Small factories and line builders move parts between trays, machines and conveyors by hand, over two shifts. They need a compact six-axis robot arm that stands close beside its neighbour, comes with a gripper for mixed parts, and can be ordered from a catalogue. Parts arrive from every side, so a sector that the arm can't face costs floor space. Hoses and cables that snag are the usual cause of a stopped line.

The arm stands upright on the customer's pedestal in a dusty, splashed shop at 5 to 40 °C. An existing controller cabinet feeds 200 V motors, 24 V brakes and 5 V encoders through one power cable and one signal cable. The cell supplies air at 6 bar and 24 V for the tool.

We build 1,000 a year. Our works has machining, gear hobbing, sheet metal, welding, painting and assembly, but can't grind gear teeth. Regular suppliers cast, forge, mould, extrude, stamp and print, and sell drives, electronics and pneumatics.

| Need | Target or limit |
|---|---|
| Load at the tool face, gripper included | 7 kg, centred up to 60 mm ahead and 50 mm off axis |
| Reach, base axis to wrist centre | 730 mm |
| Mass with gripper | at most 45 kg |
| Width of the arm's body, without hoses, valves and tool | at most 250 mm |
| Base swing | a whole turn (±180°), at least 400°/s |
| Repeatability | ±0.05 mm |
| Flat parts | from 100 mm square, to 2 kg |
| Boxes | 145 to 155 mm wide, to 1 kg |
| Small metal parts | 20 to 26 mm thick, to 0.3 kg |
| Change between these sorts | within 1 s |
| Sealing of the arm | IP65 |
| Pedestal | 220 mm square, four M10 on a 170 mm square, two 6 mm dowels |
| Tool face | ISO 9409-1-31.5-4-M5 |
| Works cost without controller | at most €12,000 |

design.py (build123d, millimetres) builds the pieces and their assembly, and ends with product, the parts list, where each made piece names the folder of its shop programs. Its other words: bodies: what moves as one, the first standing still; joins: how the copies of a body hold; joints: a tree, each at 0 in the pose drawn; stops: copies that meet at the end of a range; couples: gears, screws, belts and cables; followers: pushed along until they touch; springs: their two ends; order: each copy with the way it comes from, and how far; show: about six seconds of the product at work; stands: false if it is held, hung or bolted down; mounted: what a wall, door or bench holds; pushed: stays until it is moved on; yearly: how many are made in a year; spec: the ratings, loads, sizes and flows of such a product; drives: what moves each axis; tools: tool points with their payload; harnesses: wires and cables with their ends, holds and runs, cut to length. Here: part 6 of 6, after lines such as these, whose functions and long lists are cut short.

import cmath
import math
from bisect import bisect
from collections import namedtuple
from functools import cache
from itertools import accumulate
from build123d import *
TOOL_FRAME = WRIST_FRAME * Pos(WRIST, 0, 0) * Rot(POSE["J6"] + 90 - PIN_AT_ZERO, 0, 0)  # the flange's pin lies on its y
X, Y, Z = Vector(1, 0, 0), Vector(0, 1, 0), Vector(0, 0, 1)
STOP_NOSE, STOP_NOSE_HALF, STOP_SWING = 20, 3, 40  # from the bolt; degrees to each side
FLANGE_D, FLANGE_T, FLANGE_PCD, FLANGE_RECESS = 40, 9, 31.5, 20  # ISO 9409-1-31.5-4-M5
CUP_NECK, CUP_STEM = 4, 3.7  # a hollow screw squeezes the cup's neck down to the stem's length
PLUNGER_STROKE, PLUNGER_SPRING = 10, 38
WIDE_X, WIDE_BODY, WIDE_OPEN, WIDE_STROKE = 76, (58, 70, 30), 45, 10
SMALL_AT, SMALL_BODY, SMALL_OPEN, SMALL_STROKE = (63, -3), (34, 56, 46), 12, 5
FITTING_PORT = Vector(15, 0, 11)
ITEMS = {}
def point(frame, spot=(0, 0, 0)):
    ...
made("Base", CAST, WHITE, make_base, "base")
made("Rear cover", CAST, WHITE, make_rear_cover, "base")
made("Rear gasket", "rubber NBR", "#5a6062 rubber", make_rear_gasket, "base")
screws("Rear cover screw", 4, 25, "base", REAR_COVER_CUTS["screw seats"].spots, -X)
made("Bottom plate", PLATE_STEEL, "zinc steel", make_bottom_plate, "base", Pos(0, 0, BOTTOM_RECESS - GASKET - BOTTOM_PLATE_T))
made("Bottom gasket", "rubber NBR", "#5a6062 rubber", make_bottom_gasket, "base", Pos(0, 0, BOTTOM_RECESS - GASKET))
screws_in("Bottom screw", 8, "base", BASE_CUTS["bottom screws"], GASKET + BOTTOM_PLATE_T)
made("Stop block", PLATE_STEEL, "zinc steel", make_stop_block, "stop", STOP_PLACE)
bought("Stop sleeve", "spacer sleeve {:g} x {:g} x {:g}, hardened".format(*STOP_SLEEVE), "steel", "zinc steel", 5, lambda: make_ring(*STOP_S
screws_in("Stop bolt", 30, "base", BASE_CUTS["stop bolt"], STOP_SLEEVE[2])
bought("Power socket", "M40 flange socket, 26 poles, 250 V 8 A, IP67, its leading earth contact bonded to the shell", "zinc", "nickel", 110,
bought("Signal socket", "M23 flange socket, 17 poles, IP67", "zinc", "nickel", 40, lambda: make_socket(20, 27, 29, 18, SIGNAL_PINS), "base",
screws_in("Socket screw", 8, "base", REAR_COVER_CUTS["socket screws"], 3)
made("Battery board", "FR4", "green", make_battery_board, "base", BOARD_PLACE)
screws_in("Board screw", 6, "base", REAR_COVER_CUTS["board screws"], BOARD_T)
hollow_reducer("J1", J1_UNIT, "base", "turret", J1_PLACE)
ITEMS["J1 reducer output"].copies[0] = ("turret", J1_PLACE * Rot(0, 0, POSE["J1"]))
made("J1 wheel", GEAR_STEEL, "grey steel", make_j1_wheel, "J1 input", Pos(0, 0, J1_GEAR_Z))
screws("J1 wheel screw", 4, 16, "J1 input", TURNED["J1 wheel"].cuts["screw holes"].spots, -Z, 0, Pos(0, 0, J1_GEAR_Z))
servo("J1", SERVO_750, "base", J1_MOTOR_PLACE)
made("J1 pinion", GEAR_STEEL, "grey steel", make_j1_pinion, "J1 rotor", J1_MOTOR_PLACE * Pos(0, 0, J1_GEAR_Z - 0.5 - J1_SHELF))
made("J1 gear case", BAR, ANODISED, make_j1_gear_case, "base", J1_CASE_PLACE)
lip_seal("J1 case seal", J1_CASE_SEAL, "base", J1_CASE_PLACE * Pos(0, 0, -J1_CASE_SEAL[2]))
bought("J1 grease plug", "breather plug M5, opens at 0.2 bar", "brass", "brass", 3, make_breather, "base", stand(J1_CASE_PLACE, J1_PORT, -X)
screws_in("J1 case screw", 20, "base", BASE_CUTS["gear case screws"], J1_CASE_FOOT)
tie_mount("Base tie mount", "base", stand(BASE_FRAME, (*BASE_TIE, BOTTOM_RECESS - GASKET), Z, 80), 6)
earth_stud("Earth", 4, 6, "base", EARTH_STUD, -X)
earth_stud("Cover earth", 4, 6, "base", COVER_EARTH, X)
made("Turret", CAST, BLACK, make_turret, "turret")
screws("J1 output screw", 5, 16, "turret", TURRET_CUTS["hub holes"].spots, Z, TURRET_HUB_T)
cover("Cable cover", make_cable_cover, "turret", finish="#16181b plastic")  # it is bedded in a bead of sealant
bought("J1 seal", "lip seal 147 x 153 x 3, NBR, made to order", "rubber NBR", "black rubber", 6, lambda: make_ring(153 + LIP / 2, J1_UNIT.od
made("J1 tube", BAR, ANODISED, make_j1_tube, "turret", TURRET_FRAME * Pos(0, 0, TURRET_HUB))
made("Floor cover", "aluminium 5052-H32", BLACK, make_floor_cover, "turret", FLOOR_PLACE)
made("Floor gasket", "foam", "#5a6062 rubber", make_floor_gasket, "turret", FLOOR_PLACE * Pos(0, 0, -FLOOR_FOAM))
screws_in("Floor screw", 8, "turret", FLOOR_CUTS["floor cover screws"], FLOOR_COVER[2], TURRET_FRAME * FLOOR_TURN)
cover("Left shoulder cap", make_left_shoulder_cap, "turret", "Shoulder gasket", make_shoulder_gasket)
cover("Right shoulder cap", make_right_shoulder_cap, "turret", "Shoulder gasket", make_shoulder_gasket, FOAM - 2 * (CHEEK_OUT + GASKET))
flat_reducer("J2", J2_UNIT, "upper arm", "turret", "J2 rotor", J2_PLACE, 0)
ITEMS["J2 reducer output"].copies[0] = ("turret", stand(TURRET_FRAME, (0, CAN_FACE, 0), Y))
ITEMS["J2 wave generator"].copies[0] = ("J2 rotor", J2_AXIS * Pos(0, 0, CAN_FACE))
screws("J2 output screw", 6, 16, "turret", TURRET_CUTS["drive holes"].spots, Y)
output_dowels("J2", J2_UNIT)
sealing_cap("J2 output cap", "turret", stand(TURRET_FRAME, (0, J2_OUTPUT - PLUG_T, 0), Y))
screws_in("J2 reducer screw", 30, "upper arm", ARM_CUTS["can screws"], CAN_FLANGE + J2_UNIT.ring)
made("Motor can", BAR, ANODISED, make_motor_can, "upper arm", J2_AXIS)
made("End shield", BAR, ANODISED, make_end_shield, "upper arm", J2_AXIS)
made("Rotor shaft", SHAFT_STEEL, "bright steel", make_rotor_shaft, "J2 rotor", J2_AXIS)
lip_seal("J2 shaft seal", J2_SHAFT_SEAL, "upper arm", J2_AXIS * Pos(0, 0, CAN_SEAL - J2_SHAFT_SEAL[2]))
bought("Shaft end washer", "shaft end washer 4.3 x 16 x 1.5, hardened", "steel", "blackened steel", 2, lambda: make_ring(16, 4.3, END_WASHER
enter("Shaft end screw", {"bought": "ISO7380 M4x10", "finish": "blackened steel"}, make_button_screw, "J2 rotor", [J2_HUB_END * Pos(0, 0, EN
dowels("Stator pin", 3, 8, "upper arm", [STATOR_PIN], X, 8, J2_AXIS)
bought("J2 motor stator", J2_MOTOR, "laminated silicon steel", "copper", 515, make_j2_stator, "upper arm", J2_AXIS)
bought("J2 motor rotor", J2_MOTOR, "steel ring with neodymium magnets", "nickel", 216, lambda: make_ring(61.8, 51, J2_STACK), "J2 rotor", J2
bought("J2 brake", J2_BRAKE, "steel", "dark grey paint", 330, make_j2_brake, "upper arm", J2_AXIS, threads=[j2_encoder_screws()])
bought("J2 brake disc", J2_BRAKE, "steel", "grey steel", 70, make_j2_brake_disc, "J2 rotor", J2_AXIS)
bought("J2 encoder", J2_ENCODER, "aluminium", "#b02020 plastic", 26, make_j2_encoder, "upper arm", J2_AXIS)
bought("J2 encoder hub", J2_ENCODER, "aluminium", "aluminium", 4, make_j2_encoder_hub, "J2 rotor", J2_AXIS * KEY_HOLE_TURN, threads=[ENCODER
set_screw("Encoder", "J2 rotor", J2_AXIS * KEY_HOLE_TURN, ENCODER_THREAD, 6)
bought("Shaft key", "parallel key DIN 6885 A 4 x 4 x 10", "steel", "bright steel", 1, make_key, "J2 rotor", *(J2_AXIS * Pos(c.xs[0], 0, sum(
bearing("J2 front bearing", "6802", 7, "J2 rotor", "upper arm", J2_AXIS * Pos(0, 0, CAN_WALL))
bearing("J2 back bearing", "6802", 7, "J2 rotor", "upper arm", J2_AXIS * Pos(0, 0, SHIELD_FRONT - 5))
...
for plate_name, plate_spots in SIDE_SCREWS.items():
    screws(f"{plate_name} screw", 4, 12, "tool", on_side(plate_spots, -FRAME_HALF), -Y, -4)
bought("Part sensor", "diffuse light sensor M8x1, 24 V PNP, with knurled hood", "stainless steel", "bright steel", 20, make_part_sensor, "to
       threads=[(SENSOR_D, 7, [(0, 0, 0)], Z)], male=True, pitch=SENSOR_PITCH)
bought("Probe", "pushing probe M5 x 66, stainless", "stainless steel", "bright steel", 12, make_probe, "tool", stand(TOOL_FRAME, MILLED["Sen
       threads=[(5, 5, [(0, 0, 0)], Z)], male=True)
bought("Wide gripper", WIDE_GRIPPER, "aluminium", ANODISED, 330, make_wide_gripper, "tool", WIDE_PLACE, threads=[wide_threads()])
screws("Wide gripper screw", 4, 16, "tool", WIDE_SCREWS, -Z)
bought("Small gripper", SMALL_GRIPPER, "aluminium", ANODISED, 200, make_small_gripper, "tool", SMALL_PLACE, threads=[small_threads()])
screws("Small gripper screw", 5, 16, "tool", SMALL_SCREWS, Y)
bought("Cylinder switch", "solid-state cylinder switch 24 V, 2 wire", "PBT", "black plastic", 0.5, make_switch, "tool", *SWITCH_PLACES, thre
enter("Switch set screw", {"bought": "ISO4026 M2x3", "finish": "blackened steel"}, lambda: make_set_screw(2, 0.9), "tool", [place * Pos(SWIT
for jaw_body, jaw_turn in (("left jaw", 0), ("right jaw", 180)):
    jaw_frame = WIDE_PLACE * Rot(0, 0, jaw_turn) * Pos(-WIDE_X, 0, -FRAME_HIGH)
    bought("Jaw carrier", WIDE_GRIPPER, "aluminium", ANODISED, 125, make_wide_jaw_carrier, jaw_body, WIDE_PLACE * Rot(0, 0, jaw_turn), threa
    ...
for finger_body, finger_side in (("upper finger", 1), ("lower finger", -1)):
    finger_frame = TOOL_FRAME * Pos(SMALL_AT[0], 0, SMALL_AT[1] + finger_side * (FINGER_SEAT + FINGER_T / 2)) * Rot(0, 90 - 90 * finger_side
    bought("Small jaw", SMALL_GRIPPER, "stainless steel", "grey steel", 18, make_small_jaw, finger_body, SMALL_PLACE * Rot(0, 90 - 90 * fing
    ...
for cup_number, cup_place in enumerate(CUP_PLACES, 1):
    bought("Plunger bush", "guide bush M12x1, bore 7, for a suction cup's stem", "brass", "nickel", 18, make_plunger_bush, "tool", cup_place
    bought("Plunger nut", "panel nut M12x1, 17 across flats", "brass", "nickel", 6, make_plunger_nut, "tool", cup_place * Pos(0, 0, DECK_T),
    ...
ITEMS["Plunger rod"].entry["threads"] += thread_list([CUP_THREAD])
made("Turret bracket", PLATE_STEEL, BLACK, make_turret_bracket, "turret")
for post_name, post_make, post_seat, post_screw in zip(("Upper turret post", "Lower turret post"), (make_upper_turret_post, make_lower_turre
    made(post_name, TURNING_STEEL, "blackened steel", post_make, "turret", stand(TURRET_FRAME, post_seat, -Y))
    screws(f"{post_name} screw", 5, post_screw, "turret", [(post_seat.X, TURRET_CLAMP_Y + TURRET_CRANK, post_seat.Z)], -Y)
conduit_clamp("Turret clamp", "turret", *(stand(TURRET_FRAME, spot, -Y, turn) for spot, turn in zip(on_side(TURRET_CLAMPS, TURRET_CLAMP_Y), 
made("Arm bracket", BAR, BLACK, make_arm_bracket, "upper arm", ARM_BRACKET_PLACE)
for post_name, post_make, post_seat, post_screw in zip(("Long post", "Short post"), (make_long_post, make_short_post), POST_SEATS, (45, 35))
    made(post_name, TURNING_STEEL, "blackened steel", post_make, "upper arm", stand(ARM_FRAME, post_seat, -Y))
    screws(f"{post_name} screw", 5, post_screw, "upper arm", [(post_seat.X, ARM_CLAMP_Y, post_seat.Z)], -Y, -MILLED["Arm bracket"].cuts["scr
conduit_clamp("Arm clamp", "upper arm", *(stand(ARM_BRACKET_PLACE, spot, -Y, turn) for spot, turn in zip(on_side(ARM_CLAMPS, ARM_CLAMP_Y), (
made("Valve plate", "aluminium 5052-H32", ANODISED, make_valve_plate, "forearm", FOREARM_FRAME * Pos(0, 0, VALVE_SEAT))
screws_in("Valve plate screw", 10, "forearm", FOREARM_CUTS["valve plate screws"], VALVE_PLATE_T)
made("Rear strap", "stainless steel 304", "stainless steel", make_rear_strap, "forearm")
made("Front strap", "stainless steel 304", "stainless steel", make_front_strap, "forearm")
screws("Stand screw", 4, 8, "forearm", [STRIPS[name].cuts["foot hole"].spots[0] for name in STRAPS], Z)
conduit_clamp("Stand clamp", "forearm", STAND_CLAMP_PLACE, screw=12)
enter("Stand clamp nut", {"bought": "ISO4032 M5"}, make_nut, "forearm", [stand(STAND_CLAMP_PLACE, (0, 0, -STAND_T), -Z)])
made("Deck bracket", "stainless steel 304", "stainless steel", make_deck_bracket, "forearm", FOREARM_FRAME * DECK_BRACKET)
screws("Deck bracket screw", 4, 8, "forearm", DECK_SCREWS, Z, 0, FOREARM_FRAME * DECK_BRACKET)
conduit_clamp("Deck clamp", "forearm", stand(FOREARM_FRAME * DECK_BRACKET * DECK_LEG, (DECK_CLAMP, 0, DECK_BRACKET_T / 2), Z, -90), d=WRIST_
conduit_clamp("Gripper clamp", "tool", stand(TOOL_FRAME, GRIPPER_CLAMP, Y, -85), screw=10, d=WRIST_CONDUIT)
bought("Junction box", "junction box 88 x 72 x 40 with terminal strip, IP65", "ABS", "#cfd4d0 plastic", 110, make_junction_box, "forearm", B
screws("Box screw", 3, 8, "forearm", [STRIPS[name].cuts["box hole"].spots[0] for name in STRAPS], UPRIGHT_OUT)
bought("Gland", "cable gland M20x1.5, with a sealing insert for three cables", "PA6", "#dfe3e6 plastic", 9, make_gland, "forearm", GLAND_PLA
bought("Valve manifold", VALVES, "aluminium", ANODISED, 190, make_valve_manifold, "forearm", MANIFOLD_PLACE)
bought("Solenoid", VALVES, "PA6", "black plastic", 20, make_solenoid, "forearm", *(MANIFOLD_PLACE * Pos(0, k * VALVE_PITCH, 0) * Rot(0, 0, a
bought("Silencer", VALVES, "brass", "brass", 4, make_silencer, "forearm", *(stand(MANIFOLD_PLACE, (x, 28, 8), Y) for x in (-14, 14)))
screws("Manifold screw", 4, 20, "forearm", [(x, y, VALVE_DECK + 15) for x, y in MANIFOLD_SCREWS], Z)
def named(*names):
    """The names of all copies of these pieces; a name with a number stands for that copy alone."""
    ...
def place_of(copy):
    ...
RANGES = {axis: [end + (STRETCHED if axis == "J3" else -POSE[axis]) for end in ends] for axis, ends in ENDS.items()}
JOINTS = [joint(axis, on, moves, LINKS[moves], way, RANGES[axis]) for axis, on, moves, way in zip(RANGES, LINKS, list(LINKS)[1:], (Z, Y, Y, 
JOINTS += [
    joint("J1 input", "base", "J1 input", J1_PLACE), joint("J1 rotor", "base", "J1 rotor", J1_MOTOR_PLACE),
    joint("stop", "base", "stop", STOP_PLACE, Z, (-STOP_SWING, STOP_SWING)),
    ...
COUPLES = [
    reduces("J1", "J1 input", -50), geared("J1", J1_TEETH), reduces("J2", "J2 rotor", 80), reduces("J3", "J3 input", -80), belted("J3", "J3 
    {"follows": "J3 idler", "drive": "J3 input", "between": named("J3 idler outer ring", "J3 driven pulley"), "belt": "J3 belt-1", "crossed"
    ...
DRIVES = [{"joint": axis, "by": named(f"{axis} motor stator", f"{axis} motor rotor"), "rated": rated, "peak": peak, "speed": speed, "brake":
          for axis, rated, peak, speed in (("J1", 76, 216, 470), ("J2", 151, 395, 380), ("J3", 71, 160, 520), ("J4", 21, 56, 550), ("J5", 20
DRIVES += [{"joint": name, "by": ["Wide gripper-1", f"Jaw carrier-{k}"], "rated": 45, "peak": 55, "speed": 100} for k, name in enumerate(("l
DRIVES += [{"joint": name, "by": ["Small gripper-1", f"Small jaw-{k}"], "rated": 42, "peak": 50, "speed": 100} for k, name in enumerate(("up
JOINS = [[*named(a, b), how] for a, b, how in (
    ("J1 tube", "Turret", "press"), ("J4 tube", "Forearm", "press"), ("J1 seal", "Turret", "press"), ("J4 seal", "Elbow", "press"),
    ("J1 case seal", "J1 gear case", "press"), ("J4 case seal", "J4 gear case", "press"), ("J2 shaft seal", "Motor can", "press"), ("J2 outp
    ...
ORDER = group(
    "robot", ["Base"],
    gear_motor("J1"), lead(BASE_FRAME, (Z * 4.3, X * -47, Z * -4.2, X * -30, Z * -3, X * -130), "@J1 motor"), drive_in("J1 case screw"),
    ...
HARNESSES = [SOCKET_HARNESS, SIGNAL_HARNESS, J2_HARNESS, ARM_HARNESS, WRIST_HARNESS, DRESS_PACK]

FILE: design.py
product = {
    "name": "Six-axis robot arm, 7 kg, 730 mm, with suction and clamp gripper",
    "yearly": 1000,
    "pieces": {name: item.entry for name, item in ITEMS.items()},
    "bodies": {body: [f"{name}-{k}" for name, item in ITEMS.items() for k, (on, _) in enumerate(item.copies, 1) if on == body] for body in ("base", *(j["moves"] for j in JOINTS))},
    "joins": JOINS,
    "joints": JOINTS,
    "couples": COUPLES,
    "drives": DRIVES,
    "springs": [{"copy": f"Plunger spring-{k}", "from": [f"plunger {k}", point(place, (0, 0, -6 - PLUNGER_SPRING))], "to": ["tool", point(place, (0, 0, -6))]} for k, place in enumerate(CUP_PLACES, 1)],
    "stops": [{"joint": f"plunger {k}", "at": at, "between": [f"Plunger {part}-{k}", f"Plunger bush-{k}"]} for k in range(1, 5) for part, at in (("cap", 0), ("rod", PLUNGER_STROKE))]
             + [{"joint": "stop", "at": at, "between": named("Stop block", "Base")} for at in (-STOP_SWING, STOP_SWING)],
    "followers": [{"joint": "stop", "between": named("Stop block", "Turret"), "pushed": True}],
    "tools": [{"on": "Tool flange-1", "at": point(TOOL_FRAME), "payload_kg": 7}],
    "harnesses": HARNESSES,
    "order": ORDER,
    "show": [
        {"move": {"J1": -25, "J2": 22, "J3": 8, "J4": 20, "J5": -42, "J6": -20}, "seconds": 1.3},
        {"move": {"J2": 32, "J3": 6, "J5": -50, **{f"plunger {k}": 10 for k in range(1, 5)}}, "seconds": 0.6},
        {"move": {"J2": 0, "J3": 0, "J5": -12, **{f"plunger {k}": 0 for k in range(1, 5)}}, "seconds": 0.8},
        {"move": {"J1": 60, "J2": 20, "J3": 12, "J4": 45, "J5": -35, "J6": 50}, "seconds": 1.5},
        {"move": {"left jaw": WIDE_STROKE, "right jaw": WIDE_STROKE, "upper finger": SMALL_STROKE, "lower finger": SMALL_STROKE}, "seconds": 0.5},
        {"move": {name: 0 for name in (*RANGES, "left jaw", "right jaw", "upper finger", "lower finger")}, "seconds": 1.5},
    ],
    "stands": False,
    "mounted": ["Base-1"],
    "spec": {
        "grams": 39000,  # 35 kg for the arm; 4 kg for gripper, valves and brackets is an estimate
        "mates": [["Tool flange-1", f"PCD {FLANGE_PCD}"]],
        "flows": [{"of": "air", "bar": 0.6, "bore": 2, "in": point(place_of(cup), (0, 0, -CUP_NECK)), "out": point(place_of(fitting), FITTING_PORT - X)}  # vacuum, 0.6 bar under the room's air
                  for cup, fitting in zip(named("Suction cup"), named("Cup fitting"))],
    },
}
